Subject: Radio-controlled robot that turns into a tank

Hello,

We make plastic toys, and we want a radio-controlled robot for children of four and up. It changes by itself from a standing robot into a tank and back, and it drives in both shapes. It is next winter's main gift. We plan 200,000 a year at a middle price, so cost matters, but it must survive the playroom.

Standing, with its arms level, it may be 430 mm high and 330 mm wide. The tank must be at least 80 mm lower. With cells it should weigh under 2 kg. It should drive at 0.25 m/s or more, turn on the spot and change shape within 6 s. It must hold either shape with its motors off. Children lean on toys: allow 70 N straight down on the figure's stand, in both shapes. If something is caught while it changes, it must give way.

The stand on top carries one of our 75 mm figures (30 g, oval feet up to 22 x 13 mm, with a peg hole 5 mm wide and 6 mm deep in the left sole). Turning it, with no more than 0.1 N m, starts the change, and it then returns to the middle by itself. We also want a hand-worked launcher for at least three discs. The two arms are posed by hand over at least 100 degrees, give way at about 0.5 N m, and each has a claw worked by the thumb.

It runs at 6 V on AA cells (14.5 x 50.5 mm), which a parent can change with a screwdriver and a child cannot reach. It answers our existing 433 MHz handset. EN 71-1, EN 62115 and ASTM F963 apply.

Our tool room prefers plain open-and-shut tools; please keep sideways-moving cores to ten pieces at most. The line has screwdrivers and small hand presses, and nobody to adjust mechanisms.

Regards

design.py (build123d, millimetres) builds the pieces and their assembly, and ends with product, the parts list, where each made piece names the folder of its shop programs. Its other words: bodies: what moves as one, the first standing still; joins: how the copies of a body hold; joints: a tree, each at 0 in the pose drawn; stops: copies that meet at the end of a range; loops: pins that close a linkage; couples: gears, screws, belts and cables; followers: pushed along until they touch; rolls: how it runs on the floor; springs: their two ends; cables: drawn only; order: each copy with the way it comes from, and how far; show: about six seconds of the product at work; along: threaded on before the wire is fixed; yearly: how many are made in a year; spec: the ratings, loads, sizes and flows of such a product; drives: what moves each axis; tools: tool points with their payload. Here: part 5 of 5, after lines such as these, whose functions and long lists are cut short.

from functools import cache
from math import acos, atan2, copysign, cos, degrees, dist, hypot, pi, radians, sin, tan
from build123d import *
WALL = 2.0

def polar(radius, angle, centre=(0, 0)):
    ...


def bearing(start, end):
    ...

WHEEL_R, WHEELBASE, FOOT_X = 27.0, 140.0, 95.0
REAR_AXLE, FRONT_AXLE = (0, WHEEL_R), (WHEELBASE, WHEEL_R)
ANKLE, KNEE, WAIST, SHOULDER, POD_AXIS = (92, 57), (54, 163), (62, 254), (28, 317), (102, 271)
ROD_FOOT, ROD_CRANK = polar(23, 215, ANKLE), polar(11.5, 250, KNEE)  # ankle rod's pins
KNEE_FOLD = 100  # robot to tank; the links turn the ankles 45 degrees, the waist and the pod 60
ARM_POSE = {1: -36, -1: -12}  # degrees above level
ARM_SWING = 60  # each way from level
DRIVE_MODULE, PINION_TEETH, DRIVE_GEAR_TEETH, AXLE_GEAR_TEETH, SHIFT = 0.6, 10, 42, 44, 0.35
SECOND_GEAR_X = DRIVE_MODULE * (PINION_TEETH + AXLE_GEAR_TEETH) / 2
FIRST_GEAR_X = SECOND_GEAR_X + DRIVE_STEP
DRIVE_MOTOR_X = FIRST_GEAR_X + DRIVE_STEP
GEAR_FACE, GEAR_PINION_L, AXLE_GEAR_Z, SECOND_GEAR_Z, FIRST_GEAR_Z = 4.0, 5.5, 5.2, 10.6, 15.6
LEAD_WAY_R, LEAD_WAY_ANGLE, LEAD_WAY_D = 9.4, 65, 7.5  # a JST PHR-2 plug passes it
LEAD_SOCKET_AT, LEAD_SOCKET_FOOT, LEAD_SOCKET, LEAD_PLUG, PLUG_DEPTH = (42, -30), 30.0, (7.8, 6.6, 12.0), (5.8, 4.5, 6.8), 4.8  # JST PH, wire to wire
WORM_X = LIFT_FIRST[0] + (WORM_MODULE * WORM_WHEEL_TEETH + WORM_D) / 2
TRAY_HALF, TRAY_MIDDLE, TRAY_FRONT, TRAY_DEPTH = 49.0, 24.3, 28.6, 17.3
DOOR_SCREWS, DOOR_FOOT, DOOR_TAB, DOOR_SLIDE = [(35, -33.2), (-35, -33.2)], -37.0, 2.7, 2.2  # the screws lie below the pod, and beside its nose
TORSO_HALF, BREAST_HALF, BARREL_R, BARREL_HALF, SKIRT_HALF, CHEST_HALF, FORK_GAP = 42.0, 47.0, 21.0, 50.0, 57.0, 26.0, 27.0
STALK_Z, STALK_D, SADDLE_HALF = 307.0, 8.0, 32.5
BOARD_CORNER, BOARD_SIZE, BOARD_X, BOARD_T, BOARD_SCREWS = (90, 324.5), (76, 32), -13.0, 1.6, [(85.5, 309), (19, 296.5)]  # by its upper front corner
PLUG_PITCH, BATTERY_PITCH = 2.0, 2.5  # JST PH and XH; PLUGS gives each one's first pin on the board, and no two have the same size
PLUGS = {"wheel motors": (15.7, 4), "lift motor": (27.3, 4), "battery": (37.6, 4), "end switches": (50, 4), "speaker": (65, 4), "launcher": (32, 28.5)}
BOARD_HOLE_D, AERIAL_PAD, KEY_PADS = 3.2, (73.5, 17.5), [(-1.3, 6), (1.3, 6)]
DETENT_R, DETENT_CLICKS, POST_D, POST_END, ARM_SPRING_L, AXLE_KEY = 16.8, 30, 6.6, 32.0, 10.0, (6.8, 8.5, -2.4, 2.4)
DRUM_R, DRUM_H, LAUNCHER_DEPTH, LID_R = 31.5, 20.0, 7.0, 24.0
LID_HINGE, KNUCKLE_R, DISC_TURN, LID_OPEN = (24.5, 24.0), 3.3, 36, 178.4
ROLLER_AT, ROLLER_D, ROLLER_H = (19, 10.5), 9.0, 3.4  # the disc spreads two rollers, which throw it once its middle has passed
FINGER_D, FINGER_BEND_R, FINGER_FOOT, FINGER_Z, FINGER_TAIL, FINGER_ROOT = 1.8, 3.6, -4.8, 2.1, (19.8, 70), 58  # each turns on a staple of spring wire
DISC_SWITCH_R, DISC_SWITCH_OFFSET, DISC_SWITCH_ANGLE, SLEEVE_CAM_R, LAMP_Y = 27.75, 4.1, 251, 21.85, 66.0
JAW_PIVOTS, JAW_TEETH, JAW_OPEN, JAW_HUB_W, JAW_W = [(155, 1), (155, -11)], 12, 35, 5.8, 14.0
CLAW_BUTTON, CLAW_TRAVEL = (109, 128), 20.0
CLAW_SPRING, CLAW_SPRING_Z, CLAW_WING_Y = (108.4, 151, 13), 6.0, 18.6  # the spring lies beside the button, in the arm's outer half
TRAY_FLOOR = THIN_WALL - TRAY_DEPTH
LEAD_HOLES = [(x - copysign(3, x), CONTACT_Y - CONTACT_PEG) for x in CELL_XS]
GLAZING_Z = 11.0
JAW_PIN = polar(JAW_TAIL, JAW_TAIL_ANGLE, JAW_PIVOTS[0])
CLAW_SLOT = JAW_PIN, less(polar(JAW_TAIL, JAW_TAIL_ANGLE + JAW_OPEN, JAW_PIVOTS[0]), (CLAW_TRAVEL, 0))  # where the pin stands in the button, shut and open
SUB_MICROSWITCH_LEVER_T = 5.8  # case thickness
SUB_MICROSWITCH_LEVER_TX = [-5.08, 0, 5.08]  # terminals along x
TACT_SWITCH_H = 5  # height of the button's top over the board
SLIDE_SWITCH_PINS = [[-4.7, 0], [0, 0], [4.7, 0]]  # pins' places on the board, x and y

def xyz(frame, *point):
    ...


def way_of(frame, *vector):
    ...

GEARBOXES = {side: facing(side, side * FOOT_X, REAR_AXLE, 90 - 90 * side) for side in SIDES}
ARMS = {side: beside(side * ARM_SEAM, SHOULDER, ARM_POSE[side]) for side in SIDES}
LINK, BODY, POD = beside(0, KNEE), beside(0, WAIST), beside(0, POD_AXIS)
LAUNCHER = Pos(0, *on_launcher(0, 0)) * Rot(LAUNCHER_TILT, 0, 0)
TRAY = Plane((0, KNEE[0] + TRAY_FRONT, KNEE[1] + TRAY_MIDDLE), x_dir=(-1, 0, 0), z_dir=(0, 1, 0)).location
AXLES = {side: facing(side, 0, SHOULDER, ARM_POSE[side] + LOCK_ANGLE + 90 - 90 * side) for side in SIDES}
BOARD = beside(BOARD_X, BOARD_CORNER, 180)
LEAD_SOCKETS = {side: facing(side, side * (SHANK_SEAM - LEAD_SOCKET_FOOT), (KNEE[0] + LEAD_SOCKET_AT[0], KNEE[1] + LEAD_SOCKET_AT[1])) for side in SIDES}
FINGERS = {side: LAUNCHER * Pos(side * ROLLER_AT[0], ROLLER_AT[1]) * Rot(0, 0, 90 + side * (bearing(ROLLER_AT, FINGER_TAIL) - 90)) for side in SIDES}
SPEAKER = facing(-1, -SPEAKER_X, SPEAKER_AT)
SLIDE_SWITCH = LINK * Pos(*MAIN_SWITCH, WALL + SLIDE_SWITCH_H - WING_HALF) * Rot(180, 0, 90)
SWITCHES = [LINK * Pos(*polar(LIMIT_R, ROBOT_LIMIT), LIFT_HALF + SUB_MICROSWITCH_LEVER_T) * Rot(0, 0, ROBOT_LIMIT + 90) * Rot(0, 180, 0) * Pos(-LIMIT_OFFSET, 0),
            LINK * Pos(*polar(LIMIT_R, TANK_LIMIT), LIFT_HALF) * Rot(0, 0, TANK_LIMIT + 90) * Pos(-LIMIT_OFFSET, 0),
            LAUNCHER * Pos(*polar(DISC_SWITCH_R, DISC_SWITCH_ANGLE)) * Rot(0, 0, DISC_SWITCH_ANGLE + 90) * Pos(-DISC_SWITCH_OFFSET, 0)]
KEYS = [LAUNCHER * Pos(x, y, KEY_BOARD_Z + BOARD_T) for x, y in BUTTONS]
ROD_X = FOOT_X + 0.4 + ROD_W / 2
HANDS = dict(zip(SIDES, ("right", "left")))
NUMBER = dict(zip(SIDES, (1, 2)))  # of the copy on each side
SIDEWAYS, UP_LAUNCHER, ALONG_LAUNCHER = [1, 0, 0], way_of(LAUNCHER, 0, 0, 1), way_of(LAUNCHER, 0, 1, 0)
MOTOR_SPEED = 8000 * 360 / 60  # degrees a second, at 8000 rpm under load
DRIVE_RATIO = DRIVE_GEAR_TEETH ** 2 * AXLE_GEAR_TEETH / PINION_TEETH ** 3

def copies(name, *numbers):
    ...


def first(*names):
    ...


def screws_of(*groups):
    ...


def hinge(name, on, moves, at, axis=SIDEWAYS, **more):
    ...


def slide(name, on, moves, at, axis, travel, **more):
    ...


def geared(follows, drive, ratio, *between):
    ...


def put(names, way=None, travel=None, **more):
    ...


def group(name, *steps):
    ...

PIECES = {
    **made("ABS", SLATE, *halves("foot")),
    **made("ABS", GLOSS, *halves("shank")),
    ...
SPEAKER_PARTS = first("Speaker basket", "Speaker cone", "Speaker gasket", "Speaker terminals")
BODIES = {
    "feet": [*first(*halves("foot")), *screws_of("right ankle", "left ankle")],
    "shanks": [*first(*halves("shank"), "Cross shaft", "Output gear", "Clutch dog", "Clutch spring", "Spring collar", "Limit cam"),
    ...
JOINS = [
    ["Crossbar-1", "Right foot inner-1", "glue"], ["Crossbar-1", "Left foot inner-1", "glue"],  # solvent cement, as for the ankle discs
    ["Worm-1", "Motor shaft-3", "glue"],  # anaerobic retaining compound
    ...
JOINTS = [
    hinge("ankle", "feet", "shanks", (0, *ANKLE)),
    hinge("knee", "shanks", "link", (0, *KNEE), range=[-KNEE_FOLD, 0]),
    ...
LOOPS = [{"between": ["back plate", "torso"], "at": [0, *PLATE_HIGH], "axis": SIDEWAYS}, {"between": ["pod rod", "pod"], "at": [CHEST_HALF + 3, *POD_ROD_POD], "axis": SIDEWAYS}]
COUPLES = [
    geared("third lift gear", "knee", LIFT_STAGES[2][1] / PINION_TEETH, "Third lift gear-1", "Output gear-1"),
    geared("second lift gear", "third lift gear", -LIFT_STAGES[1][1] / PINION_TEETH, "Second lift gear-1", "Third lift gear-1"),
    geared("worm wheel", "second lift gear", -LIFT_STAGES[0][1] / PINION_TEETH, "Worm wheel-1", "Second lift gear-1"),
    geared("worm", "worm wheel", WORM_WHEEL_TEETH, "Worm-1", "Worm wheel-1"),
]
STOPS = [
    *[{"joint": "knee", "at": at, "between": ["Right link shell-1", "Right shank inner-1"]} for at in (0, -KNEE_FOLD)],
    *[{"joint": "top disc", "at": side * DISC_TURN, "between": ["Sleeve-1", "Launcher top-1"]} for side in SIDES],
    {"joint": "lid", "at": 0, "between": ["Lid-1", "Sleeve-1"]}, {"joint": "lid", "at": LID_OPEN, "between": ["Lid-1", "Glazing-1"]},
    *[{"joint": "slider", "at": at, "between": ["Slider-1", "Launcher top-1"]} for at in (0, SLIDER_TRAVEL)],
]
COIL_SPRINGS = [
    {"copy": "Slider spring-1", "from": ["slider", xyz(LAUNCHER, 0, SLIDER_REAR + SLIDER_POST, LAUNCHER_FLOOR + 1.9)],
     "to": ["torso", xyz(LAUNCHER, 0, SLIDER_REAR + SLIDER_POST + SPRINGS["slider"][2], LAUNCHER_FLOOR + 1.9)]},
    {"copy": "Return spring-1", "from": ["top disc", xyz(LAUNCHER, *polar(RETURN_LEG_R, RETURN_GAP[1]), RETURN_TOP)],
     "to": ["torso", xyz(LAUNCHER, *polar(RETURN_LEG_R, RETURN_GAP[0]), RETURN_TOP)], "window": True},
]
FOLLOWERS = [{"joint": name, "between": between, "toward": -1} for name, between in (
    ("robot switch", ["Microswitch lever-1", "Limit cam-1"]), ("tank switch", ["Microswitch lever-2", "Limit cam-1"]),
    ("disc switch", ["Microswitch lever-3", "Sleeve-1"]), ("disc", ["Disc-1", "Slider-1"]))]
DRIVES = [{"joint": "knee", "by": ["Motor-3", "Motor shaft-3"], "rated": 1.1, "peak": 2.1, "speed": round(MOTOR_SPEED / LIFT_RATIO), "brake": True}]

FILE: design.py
for side, hand in HANDS.items():
    n, Hand, arm, gearbox, out = NUMBER[side], hand.title(), f"{hand} arm", GEARBOXES[side], [side, 0, 0]
    both = (2 * n - 1, 2 * n)
    BODIES |= {
        f"{hand} wheel": [f"{name}-{n}" for name in ("Drive wheel", "Tyre", "Rear axle", "Axle gear")],
        f"{hand} front wheels": [f"Front axle-{n}", *copies("Front wheel", *both)],
        f"{hand} pinion": [f"Pinion-{n}", f"Motor shaft-{n}"], f"{hand} first gear": [f"Drive gear-{both[0]}"], f"{hand} second gear": [f"Drive gear-{both[1]}"],
        f"{hand} rod": [f"Ankle rod-{n}"], f"{hand} roller": [f"Roller-{n}"], f"{hand} button": [f"Button-{n}", f"Key switch stem-{n}"],
        arm: [*first(f"{Hand} arm outer", f"{Hand} arm inner"), *[f"{name}-{n}" for name in ("Fin", "Arm trim", "Claw spring", "Shoulder axle", "Detent spring", "Washer")],
              *screws_of(arm, f"{hand} shoulder", f"{hand} arm lock")],
        f"{hand} detent": [f"Detent ring-{n}"], f"{hand} claw button": [f"Claw button-{n}"], f"{hand} upper jaw": [f"Upper jaw-{n}"], f"{hand} lower jaw": [f"Lower jaw-{n}"],
    }
    JOINS += [
        *[[f"{name}-{n}", f"Rear axle-{n}", "press"] for name in ("Drive wheel", "Axle gear")], [f"Tyre-{n}", f"Drive wheel-{n}", "press"], [f"Pinion-{n}", f"Motor shaft-{n}", "press"],
        *[[f"Front wheel-{k}", f"Front axle-{n}", "press"] for k in both],
        *[[f"Hose-{k}", f"{Hand} shank outer-1", "snap"] for k in both], *[[f"Ankle disc-{k}", f"{Hand} shank {half}-1", "glue"] for k, half in zip(both, ("outer", "inner"))],
        [f"Key switch-{n}", f"Key board-{n}", "solder"],
        [f"Lead socket-{n}", f"{Hand} shank inner-1", "glue"], [f"Lead plug-{n}", f"Lead socket-{n}", "press"],  # hot melt, as for the main switch
    ]
    swing = [-ARM_SWING - ARM_POSE[side], ARM_SWING - ARM_POSE[side]]
    JOINTS += [
        hinge(f"{hand} wheel", "feet", f"{hand} wheel", (side * FOOT_X, *REAR_AXLE)),
        hinge(f"{hand} front wheels", "feet", f"{hand} front wheels", (side * FOOT_X, *FRONT_AXLE)),
        *[hinge(f"{hand} {name}", "feet", f"{hand} {name}", xyz(gearbox, x, 0, FIRST_GEAR_Z)) for name, x in (("pinion", DRIVE_MOTOR_X), ("first gear", FIRST_GEAR_X), ("second gear", SECOND_GEAR_X))],
        hinge(f"{hand} rod", "feet", f"{hand} rod", (side * ROD_X, *ROD_FOOT)),
        hinge(f"{hand} shoulder", "torso", arm, (side * BARREL_HALF, *SHOULDER), range=swing, holds_by=[f"Detent ring-{n}", f"{Hand} torso shell-1"]),
        slide(f"{hand} detent", arm, f"{hand} detent", (side * (BARREL_HALF - WALL), *SHOULDER), [-side, 0, 0], (0, 0.8)),
        slide(f"{hand} claw", arm, f"{hand} claw button", xyz(ARMS[side], CLAW_BUTTON[0], 20, 0), way_of(ARMS[side], 1, 0, 0), (0, CLAW_TRAVEL)),
        hinge(f"{hand} upper jaw", arm, f"{hand} upper jaw", xyz(ARMS[side], *JAW_PIVOTS[0], 0), range=[0, JAW_OPEN]),
        hinge(f"{hand} lower jaw", arm, f"{hand} lower jaw", xyz(ARMS[side], *JAW_PIVOTS[1], 0)),
        slide(f"{hand} button", "torso", f"{hand} button", xyz(KEYS[n - 1], 0, 0, TACT_SWITCH_H), way_of(LAUNCHER, 0, 0, -1), (0, 0.25)),
        hinge(f"{hand} finger", "torso", f"{hand} roller", xyz(FINGERS[side], FINGER_ROOT - ROLLER_AT[1], 0, FINGER_Z), way_of(LAUNCHER, 0, 0, side), range=[0, 3.2], flexes=f"Launch finger-{n}"),
    ]
    LOOPS += [{"between": [f"{hand} rod", "link"], "at": [side * ROD_X, *ROD_CRANK], "axis": SIDEWAYS},
              {"between": [f"{hand} claw button", f"{hand} upper jaw"], "type": "slot", "at": xyz(ARMS[side], *JAW_PIN, 0), "axis": SIDEWAYS,
               "along": way_of(ARMS[side], *polar(1, bearing(*CLAW_SLOT)), 0)}]
    COUPLES += [
        geared(f"{hand} second gear", f"{hand} wheel", -AXLE_GEAR_TEETH / PINION_TEETH, f"Drive gear-{both[1]}", f"Axle gear-{n}"),
        geared(f"{hand} first gear", f"{hand} second gear", -DRIVE_GEAR_TEETH / PINION_TEETH, f"Drive gear-{both[0]}", f"Drive gear-{both[1]}"),
        geared(f"{hand} pinion", f"{hand} first gear", -DRIVE_GEAR_TEETH / PINION_TEETH, f"Pinion-{n}", f"Drive gear-{both[0]}"),
        geared(f"{hand} lower jaw", f"{hand} upper jaw", -1, f"Lower jaw-{n}", f"Upper jaw-{n}"),
    ]
    STOPS += [{"joint": f"{hand} shoulder", "at": at, "between": [f"Shoulder axle-{n}", f"{Hand} torso shell-1"]} for at in swing]
    STOPS += [{"joint": f"{hand} claw", "at": at, "between": [f"Claw button-{n}", f"{Hand} arm outer-1"]} for at in (0, CLAW_TRAVEL)]
    rear, front = (xyz(ARMS[side], x, CLAW_SPRING[2], side * CLAW_SPRING_Z) for x in CLAW_SPRING[:2])
    COIL_SPRINGS += [{"copy": f"Claw spring-{n}", "from": [f"{hand} claw button", rear], "to": [arm, front]}]
    COIL_SPRINGS += [{"copy": f"Detent spring-{n}", "from": [arm, xyz(AXLES[side], 0, 0, POST_END)], "to": [f"{hand} detent", xyz(AXLES[side], 0, 0, POST_END + ARM_SPRING_L)]}]
    FOLLOWERS += [{"joint": f"{hand} detent", "between": [f"Detent ring-{n}", f"{Hand} torso shell-1"], "toward": -1}]
    FOLLOWERS += [{"joint": f"{hand} finger", "between": [f"Roller-{n}", "Disc-1"], "toward": -1}]
    DRIVES += [{"joint": f"{hand} wheel", "by": [f"Motor-{n}", f"Motor shaft-{n}"], "rated": 0.11, "peak": 0.48, "speed": round(MOTOR_SPEED / DRIVE_RATIO)}]

RIGHT, LEFT, FRONT, REAR, ABOVE, BELOW = [1, 0, 0], [-1, 0, 0], [0, 1, 0], [0, -1, 0], [0, 0, 1], [0, 0, -1]
UNDER_LAUNCHER = way_of(LAUNCHER, 0, 0, -1)


def leg_groups(side):
    hand, n, out, inward = HANDS[side], NUMBER[side], [side, 0, 0], [-side, 0, 0]
    Hand, a, b = hand.title(), 2 * n - 1, 2 * n
    return [
        group(f"{hand} motor", put([f"Motor-{n}", f"Motor shaft-{n}"]), put(f"Pinion-{n}", out, 10), put(f"Capacitor-{n}", inward, 6)),
        group(f"{hand} axle", put(f"Rear axle-{n}"), put(f"Axle gear-{n}", inward, 45)),
        group(f"{hand} gearbox", put(f"Drive case-{n}"), put(copies("Gear pin", a, b), out, 25), put(f"@{hand} motor", out, 48), put(f"@{hand} axle", out, 48),
              put(f"Drive gear-{b}", out, 35), put(f"Drive gear-{a}", out, 30), put(f"Drive lid-{n}", out, 35), put(screws_of(f"{hand} gearbox"), inward, 35)),
        group(f"{hand} drive wheel", put(f"Drive wheel-{n}"), put(f"Tyre-{n}", inward, 10)),
        group(f"{hand} foot", put(f"{Hand} foot inner-1"), put(f"@{hand} gearbox", out, 30), put(f"Rod pin-{n}", out, 10), put(f"Ankle rod-{n}", out, 40),
              put(f"{Hand} foot outer-1", out, 42), put(screws_of(f"{hand} foot"), inward, 42), put(f"Front axle-{n}", out, 78),
              put([f"Front wheel-{a}", f"@{hand} drive wheel"], out, 14), put(f"Front wheel-{b}", inward, 14)),
        group(f"{hand} leg", put(f"@{hand} foot"), put(f"{Hand} shank inner-1", inward, 50), put(f"Lead socket-{n}", out, 50),
              put(screws_of(f"{hand} ankle")[1], inward, 15), put(f"Ankle disc-{b}", inward, 18)),
        group(f"{hand} outer shank", put(f"{Hand} shank outer-1"), put(copies("Hose", a, b), out, 10)),
    ]


def leg_steps(side):
    """The leg is on its sleeve. Its clip, its rod's pin and its plug go in before the shank is closed."""
    hand, n, out = HANDS[side], NUMBER[side], [side, 0, 0]
    return [put(f"Clip-{n}", path=[[0, 0, 9], [30 * side, 0, 0]]), put(f"Crank pin-{n}", out, 45), put(f"Lead plug-{n}", out, 30), put(f"@{hand} outer shank", out, 40),
            put([*screws_of(f"{hand} shank"), screws_of(f"{hand} ankle")[0]], out, 55), put(f"Ankle disc-{2 * n - 1}", out, 12)]


def arm_group(side):
    """The jaw's tail lies on the left of the button's blade in both arms."""
    hand, n, inward = HANDS[side], NUMBER[side], [-side, 0, 0]
    claw = [put(f"Claw button-{n}", inward, 20), put(f"Upper jaw-{n}", inward, 20)][::side]
    return group(f"{hand} arm", put(f"{hand.title()} arm outer-1"), put([f"Fin-{n}", f"Arm trim-{n}", f"Claw spring-{n}"], inward, 20), *claw,
                 put(f"Lower jaw-{n}", inward, 20), put(f"{hand.title()} arm inner-1", inward, 15), put(screws_of(f"{hand} arm"), inward, 35))


def shoulder_steps(side):
    hand, n, inward = HANDS[side], NUMBER[side], [-side, 0, 0]
    return [put(f"Shoulder axle-{n}", [side, 0, 0], 40), *[put(f"{name}-{n}", inward, 55) for name in ("Detent ring", "Detent spring", "Washer")], put(screws_of(f"{hand} shoulder"), inward, 50)]


ORDER = [
    group("lift motor", put(["Motor-3", "Motor shaft-3"]), put("Worm-1", BELOW, 10), put("Capacitor-3", ABOVE, 6)),
    group("lift", put("Right lift case-1"), put(["Thick lift pin-1", *copies("Lift pin", 1, 2)], LEFT, 16), put("Second lift gear-1", LEFT, 30), put("@lift motor", LEFT, 28),
          *[put(wheel, LEFT, 30) for wheel in first("Worm wheel", "Third lift gear", "Output gear")], put("Left lift case-1", LEFT, 16), put(screws_of("lift"), LEFT, 25),
          *[put([f"Microswitch-{k}", f"Microswitch lever-{k}", f"Microswitch terminals-{k}"], RIGHT, 8) for k in (1, 2)], put(screws_of("end switches"), RIGHT, 14),
          put("Cross shaft-1", RIGHT, 142), *[put(part, RIGHT, 108) for part in ("Limit cam-1", "Thrust washer-2")],
          *[put(part, LEFT, 112) for part in first("Clutch dog", "Clutch spring", "Spring collar", "Thrust washer")], put(copies("Cross pin", 1, 2), BELOW, 30)),
    group("tray", put("Battery tray-1"), put(copies("End contact", 1, 2, 3, 4) + copies("Bridge contact", 1, 2), FRONT, 20), put(copies("Cell spring", 1, 2, 3, 4), FRONT, 20),
          put(copies("Nut", 1, 2), REAR, 15)),
    group("left link", put("Left link shell-1"), put(first("Main switch", "Main switch lever"), RIGHT, 58), put("Resettable fuse-1", RIGHT, 48)),
    *leg_groups(1), *leg_groups(-1), arm_group(1), arm_group(-1),
    group("crossbar", put("Crossbar-1"), put("Inner wheel-1", RIGHT, 20), put("Inner wheel-2", LEFT, 20)),
    *[group(f"{hand} key", put(f"Key board-{n}"), put([f"Key switch-{n}", f"Key switch stem-{n}"], UP_LAUNCHER, 5)) for n, hand in enumerate(HANDS.values(), 1)],
    group("launcher floor", put("Launcher bottom-1"), put(["@right key", "@left key", *copies("Roller", 1, 2)], UP_LAUNCHER, 15), put(copies("Launch finger", 1, 2), UP_LAUNCHER, 18),
          put(["Microswitch-3", "Microswitch lever-3", "Microswitch terminals-3"], UP_LAUNCHER, 10), put(screws_of("disc switch"), UP_LAUNCHER, 14)),
    group("launcher", put("Launcher top-1"), put("Deck plate-1", UP_LAUNCHER, 12), put(["Glazing-1", "Sleeve-1", *copies("Button", 1, 2)], UNDER_LAUNCHER, 32),
          put(["Lamp-1", "Return spring-1"], UNDER_LAUNCHER, 20),
          put("Slider-1", path=[way_of(LAUNCHER, 0, 3, 0), way_of(LAUNCHER, 0, 0, -25)]),
          put("Slider spring-1", path=[way_of(LAUNCHER, 0, 25, 0), way_of(LAUNCHER, 0, 0, -8)]), put("@launcher floor", UNDER_LAUNCHER, 18), put(screws_of("launcher"), UNDER_LAUNCHER, 35),
          *[put(disc, UP_LAUNCHER, 35) for disc in copies("Disc", 1, 2, 3, 4)], put("Lid-1", UP_LAUNCHER, 15), put("Hinge pin-1", RIGHT, 72)),
    group("right torso", put("Right torso shell-1"), *shoulder_steps(1), put("Pod rod-1", path=[[0, 0, -0.5], [0, 68, -15]])),
    group("left torso", put("Left torso shell-1"), *shoulder_steps(-1), put(SPEAKER_PARTS, RIGHT, 45), put("Main board-1", RIGHT, 20), put(screws_of("board"), RIGHT, 25),
          put(first("Stalk", "Chest lens"), RIGHT, 18), put("@launcher", RIGHT, 65)),
    put("Right link shell-1"), put(["@lift", "@tray"], LEFT, 125), put("@left link", LEFT, 125), put(screws_of("link"), LEFT, 125),
    put(copies("Cell", 1, 2, 3, 4), FRONT, 22), put("Battery door-1", path=[[0, 0, -DOOR_SLIDE], [0, 10, 0]]), put(copies("Door screw", 1, 2), FRONT, 12),
    put("Back plate-1", REAR, 45), put("@right leg", RIGHT, 72), put("@crossbar", LEFT, 12), put("@left leg", LEFT, 72), *leg_steps(1), *leg_steps(-1),
    put("@left torso", LEFT, 110),  # the board's six plugs go in now
    put("@right torso", RIGHT, 65), put([*screws_of("torso"), "Long screw-1"], RIGHT, 56), put(screws_of("waist")[0], RIGHT, 15), put(screws_of("waist")[1], LEFT, 15),
    *[put(f"{hand.title()} pod shell-1", path=[[14 * side, 0, 0], [0, 140, 0]]) for side, hand in HANDS.items()], put(screws_of("pod"), LEFT, 55),
    *[step for side, hand in HANDS.items() for step in (put(f"@{hand} arm", [side, 0, 0], 40), put(screws_of(f"{hand} arm lock"), way_of(AXLES[side], 1, 0, 0), 25))],
]


def wire(colour, route, d=1.0):
    """Through (body, point) pairs; at each point it runs from the one before toward the one after."""
    spots = [Vector(*point) for _, point in route]
    way = lambda k: sum(((b - a).normalized() for a, b in zip(spots[max(k - 1, 0):], spots[max(k, 1):k + 2])), Vector()).normalized()
    return {"d": d, "finish": f"{colour} plastic", "through": [[body, [round(v, 2) for v in spots[k]], [round(v, 3) for v in way(k)]] for k, (body, _) in enumerate(route)]}


def pair(colours, heads, route, tails, d=1.0):
    """Two wires, each from its own head, side by side along a route, and then each to its terminal."""
    run = lambda k: [(body, [x, y + (0.5 - k) * d, z]) for body, (x, y, z) in route]
    return [wire(colour, head + run(k) + tail, d) for k, (colour, head, tail) in enumerate(zip(colours, heads, tails))]


def lead(colours, plug, pin, route, tails, d=1.0):
    """A pair from neighbouring pins of one of the board's plugs."""
    (x, y), pitch = PLUGS[plug], BATTERY_PITCH if plug == "battery" else PLUG_PITCH
    return pair(colours, [on("torso", BOARD, *[(x + pitch * (pin + k), y, up) for up in (BOARD_T, 11)]) for k in (0, 1)], route, tails, d)


def on(body, frame, *points):
    return [(body, xyz(frame, *point)) for point in points]


def down_the_link(x, y):
    """From beside the board through the notch in the link's top; this loop is about as long in the tank as in the robot."""
    return [("torso", [x + 10, y + 4, 313]), ("torso", [x + 7, y + 10, 289]), ("link", [x, y, 277]), ("link", [x, y - 0.5, 268])]


def wheel_lead(side):
    """The link's lead ends in a plug that passes the knee's sleeve, and the foot's in a socket in the shank."""
    colours, hole, socket = ("orange", "brown"), polar(LEAD_WAY_R, LEAD_WAY_ANGLE), LEAD_SOCKETS[side]
    pins, plug_top = (side * PLUG_PITCH / 2, -side * PLUG_PITCH / 2), LEAD_SOCKET[2] - PLUG_DEPTH + LEAD_PLUG[2]
    upper = down_the_link(side * 4.6, 52.5) + on("link", LINK, *[(x, y, side * z) for x, y, z in ((-5.5, 99, 12), (-4, 90, 20), (0, 55, 21), (4, 22, 26), (4.5, 11, 46), (*hole, 64), (*hole, 94))])
    upper += on("shanks", LINK, *[(x, y, side * z) for x, y, z in ((12, -2, 100), (26, -16, 100), (37, -27, 97))])
    lower = on("shanks", LINK, *[(x, y, side * z) for x, y, z in ((41, -45, 77), (34, -50, 90))]) + on("feet", GEARBOXES[side], (80, side * 55, -1), (76, side * 42, -1), (64, side * 26, -8))
    tails = [on("feet", GEARBOXES[side], *[(x, side * y, z) for x, y, z in tail]) for tail in (
        [(63, 15, -19), (56, 10.8, -21.6), (DRIVE_MOTOR_X, 8, -21.8)], [(65, 2, -19), (62, -8, -21.6), (55, -10.8, -21.6), (DRIVE_MOTOR_X, -8, -21.6)])]
    return (lead(colours, "wheel motors", 1 - side, upper, [on("shanks", socket, (x, 0, plug_top + 4), (x, 0, plug_top)) for x in pins])
            + pair(colours, [on("shanks", socket, (x, 0, 0), (x, -1.5, -3), (x, -8, -3)) for x in pins], lower, tails))


def switch_tails(body, place, near):
    """To a microswitch's common and normally open terminals."""
    return [on(body, place, *near(x), (x, -4, SUB_MICROSWITCH_LEVER_T / 2)) for x in SUB_MICROSWITCH_LEVER_TX[:2]]


def cell_tail(bay):
    x, y = LEAD_HOLES[bay]
    return on("link", TRAY, (x, y - 1, -TRAY_DEPTH - 3), (x, y, TRAY_FLOOR))


def switch_pin(k):
    return on("link", SLIDE_SWITCH, (SLIDE_SWITCH_PINS[k][0], 0, -6), (SLIDE_SWITCH_PINS[k][0], 0, -2.4))


def into_launcher(x, y, *points):
    """Up from the plug, over the board's top edge, and through the slot in the launcher's floor."""
    return [("torso", [4, 42, 304]), ("torso", [3, 21, 316]), ("torso", [-6, 17.5, 326.5])] + on("torso", LAUNCHER, (-17, y, -10), (x, y, -7), (x, y, -2), *points)


# a quarter wave at 433 MHz, looped in the skirt; its end lies in the stalk
AERIAL = [[3, 14, 303], [9, 12, 298.5], [4, 9, 296.5], [-9, 9, 297], [-24, 11, 296], [-38, 12, 296], [-51, 11, 296], [-51, 4, 296], [-38, 3, 296], [-10, 3, 296.5], [-1, 6, 302], [0, 2, STALK_Z], [0, -9, STALK_Z]]
# Rails: 6 V from four AA cells in series, through a 1.35 A resettable fuse against shorts and reversed cells, the main switch, the loom and a 0.1 ohm shunt.
# The cells' lead goes to the switch's idle pin, and the fuse from there to its common pin, so that it guards the leads that flex at the waist.
# 3.3 V, 0.3 A at most, from a low-dropout regulator behind a Schottky diode and 470 uF, which carry the radio and the controller through 50 ms of sag.
# Each of the three motors (0.4 A running, 1.6 A stalled on cells) has its own DRV8212P bridge (4 A), a 0.5 A resettable fuse that trips at 1 A, and 100 nF across its terminals.
# The controller reads the rail on both sides of the shunt: it ramps each start, narrows the pulses when the rail falls to 3.9 V, and cuts a motor that stalls or meets its stop.
# The end switches, the disc switch and the two keys pull controller inputs to ground. Lamp, speaker and aerial have their leads from the board.
# There is no stop button: the main switch cuts everything, and the controller stops the motors when the signal is lost.
CABLES = [
    wire("red", cell_tail(0)[::-1] + on("link", SLIDE_SWITCH, (1, -3.4, -4), (SLIDE_SWITCH_PINS[2][0], -2.4, -3.2), (SLIDE_SWITCH_PINS[2][0], -0.2, -2.4))),
    wire("white", cell_tail(1)[::-1] + on("link", LINK, (9, 54.5, -18), (17, 57.5, -17.5), (23, 57.5, -9), (23, 57.5, 9), (17, 57.5, 17.5), (9, 54.5, 18)) + cell_tail(2)),
    *lead(("red", "black"), "battery", 0, down_the_link(0, 49.5), [on("link", LINK, (-8, 98, -9), (-8, 86, -18), (-2, 56, -20), (3.5, 43, -27)) + switch_pin(0),
                                                                    on("link", LINK, (-8, 98, 9), (-7.5, 86, 17), (2, 54, 18), (6, 47, 28)) + cell_tail(3)]),
    *wheel_lead(1), *wheel_lead(-1),
    *lead(("yellow", "blue"), "lift motor", 1, down_the_link(0, 53), [on("link", LINK, (2, 101, z * 0.7), (WORM_X, 99, z)) for z in (-8, 8)]),
    *lead(("green", "black"), "end switches", 0, down_the_link(4.6, 49.5) + on("link", LINK, (-4.5, 101, 5), (-5.5, 96, 16), (-6, 84, 21), (-10, 55, 21), (-12, 22, 22)),
          switch_tails("link", SWITCHES[0], lambda x: [(x, -4, -2.5)]), 0.9),
    *lead(("violet", "black"), "end switches", 2, down_the_link(2.3, 49.5) + on("link", LINK, (-6.5, 97, 12), (-7.5, 84, 20), (-5, 55, 21), (2, 32, 19)),
          switch_tails("link", SWITCHES[1], lambda x: [(x, -9, 3.5)]), 0.9),
    *lead(("white", "black"), "launcher", 0, into_launcher(-26, -7, (-27.6, -1, 3.8), (-22.5, 14.5, 4.4), (-12, 22, 4.4), (0, 24.5, 4.4), (12, 22, 4.4), (22.5, 14.5, 4.4), (28, 3, 4), (27.3, -7, 4), (23, -15.5, 4), (19, -20, 4), (22, -23, 4.2)),
          [on("torso", KEYS[0], (x, y + 1, 2.2), (x, y, 0)) for x, y in KEY_PADS], 0.9),
    *lead(("grey", "black"), "launcher", 2, into_launcher(-22.5, -13, (-20.5, -17, 3), (-19.8, -20.5, 4.5), (-22, -23, 4.2)), [on("torso", KEYS[1], (x, y + 1, 2.2), (x, y, 0)) for x, y in KEY_PADS], 0.9),
    *lead(("blue", "black"), "launcher", 4, into_launcher(-21, -15, (-19.5, -17.5, 3), (-19, -20.5, 4.6), (-21, -25, 5), (-21, -28, 5.5)), switch_tails("torso", SWITCHES[2], lambda x: [(x, -7, 5)]), 0.9),
    *lead(("red", "black"), "launcher", 6, into_launcher(-24, -9, (-27.6, -2, 5.7), (-22.5, 15.5, 6), (-14, 30, 5.7), (-10, 52, 4)),
          [on("torso", LAUNCHER, (x, LAMP_Y - 4, 4), (x, LAMP_Y, GLAZING_Z - 4.5)) for x in (-1.25, 1.25)], 0.9),
    *lead(("white", "white"), "speaker", 0, [("torso", [-2, 27, 326]), ("torso", [-13, 31, 328]), ("torso", [-21, 37, 320]), ("torso", [-25, 54, 301])],
          [on("torso", SPEAKER, (x, -8.9, -8), (x, -8.9, -3.9)) for x in (-1.35, 1.35)], 0.9),
    wire("black", on("torso", BOARD, (*AERIAL_PAD, BOARD_T), (*AERIAL_PAD, 12)) + [("torso", point) for point in AERIAL]),
]

product = {
    "name": "Radio-controlled transforming robot",
    "yearly": 200000,
    "pieces": PIECES,
    "bodies": BODIES,
    "joins": JOINS,
    "joints": JOINTS,
    "stops": STOPS,
    "loops": LOOPS,
    "couples": COUPLES,
    "followers": FOLLOWERS,
    "springs": COIL_SPRINGS,
    "rolls": {"along": [0, 1, 0], "wheels": [["right wheel", "Tyre-1"], ["left wheel", "Tyre-2"], ["right front wheels", "Front wheel-1"], ["left front wheels", "Front wheel-3"]]},
    "drives": DRIVES,
    "tools": [{"on": "Lid-1", "at": xyz(LAUNCHER, 0, 0, DRUM_H), "payload_kg": 0.03}],  # a 75 mm figure
    "cables": CABLES,
    "order": ORDER,
    "show": [
        {"move": {"roll": 120, "right shoulder": 56, "left shoulder": 32}, "seconds": 1.2},
        {"move": {"right claw": CLAW_TRAVEL, "left claw": CLAW_TRAVEL, "top disc": DISC_TURN}, "seconds": 0.6},
        {"light": True, "seconds": 0.3},
        {"move": {"knee": -KNEE_FOLD, "top disc": 0, "right claw": 0, "left claw": 0, "right shoulder": 80, "left shoulder": 56}, "seconds": 2.2},
        {"move": {"roll": 0}, "seconds": 0.8},
        {"move": {"knee": 0, "right shoulder": 0, "left shoulder": 0}, "seconds": 2.2},
    ],
    "spec": {
        "grams": 1800,
        "volts": 6,
        "loads": [{"on": "Lid-1", "newtons": 70, "way": BELOW}, {"joint": "top disc", "newton_metres": 0.1}, *[{"joint": f"{hand} shoulder", "newton_metres": 0.5} for hand in HANDS.values()]],
    },
}
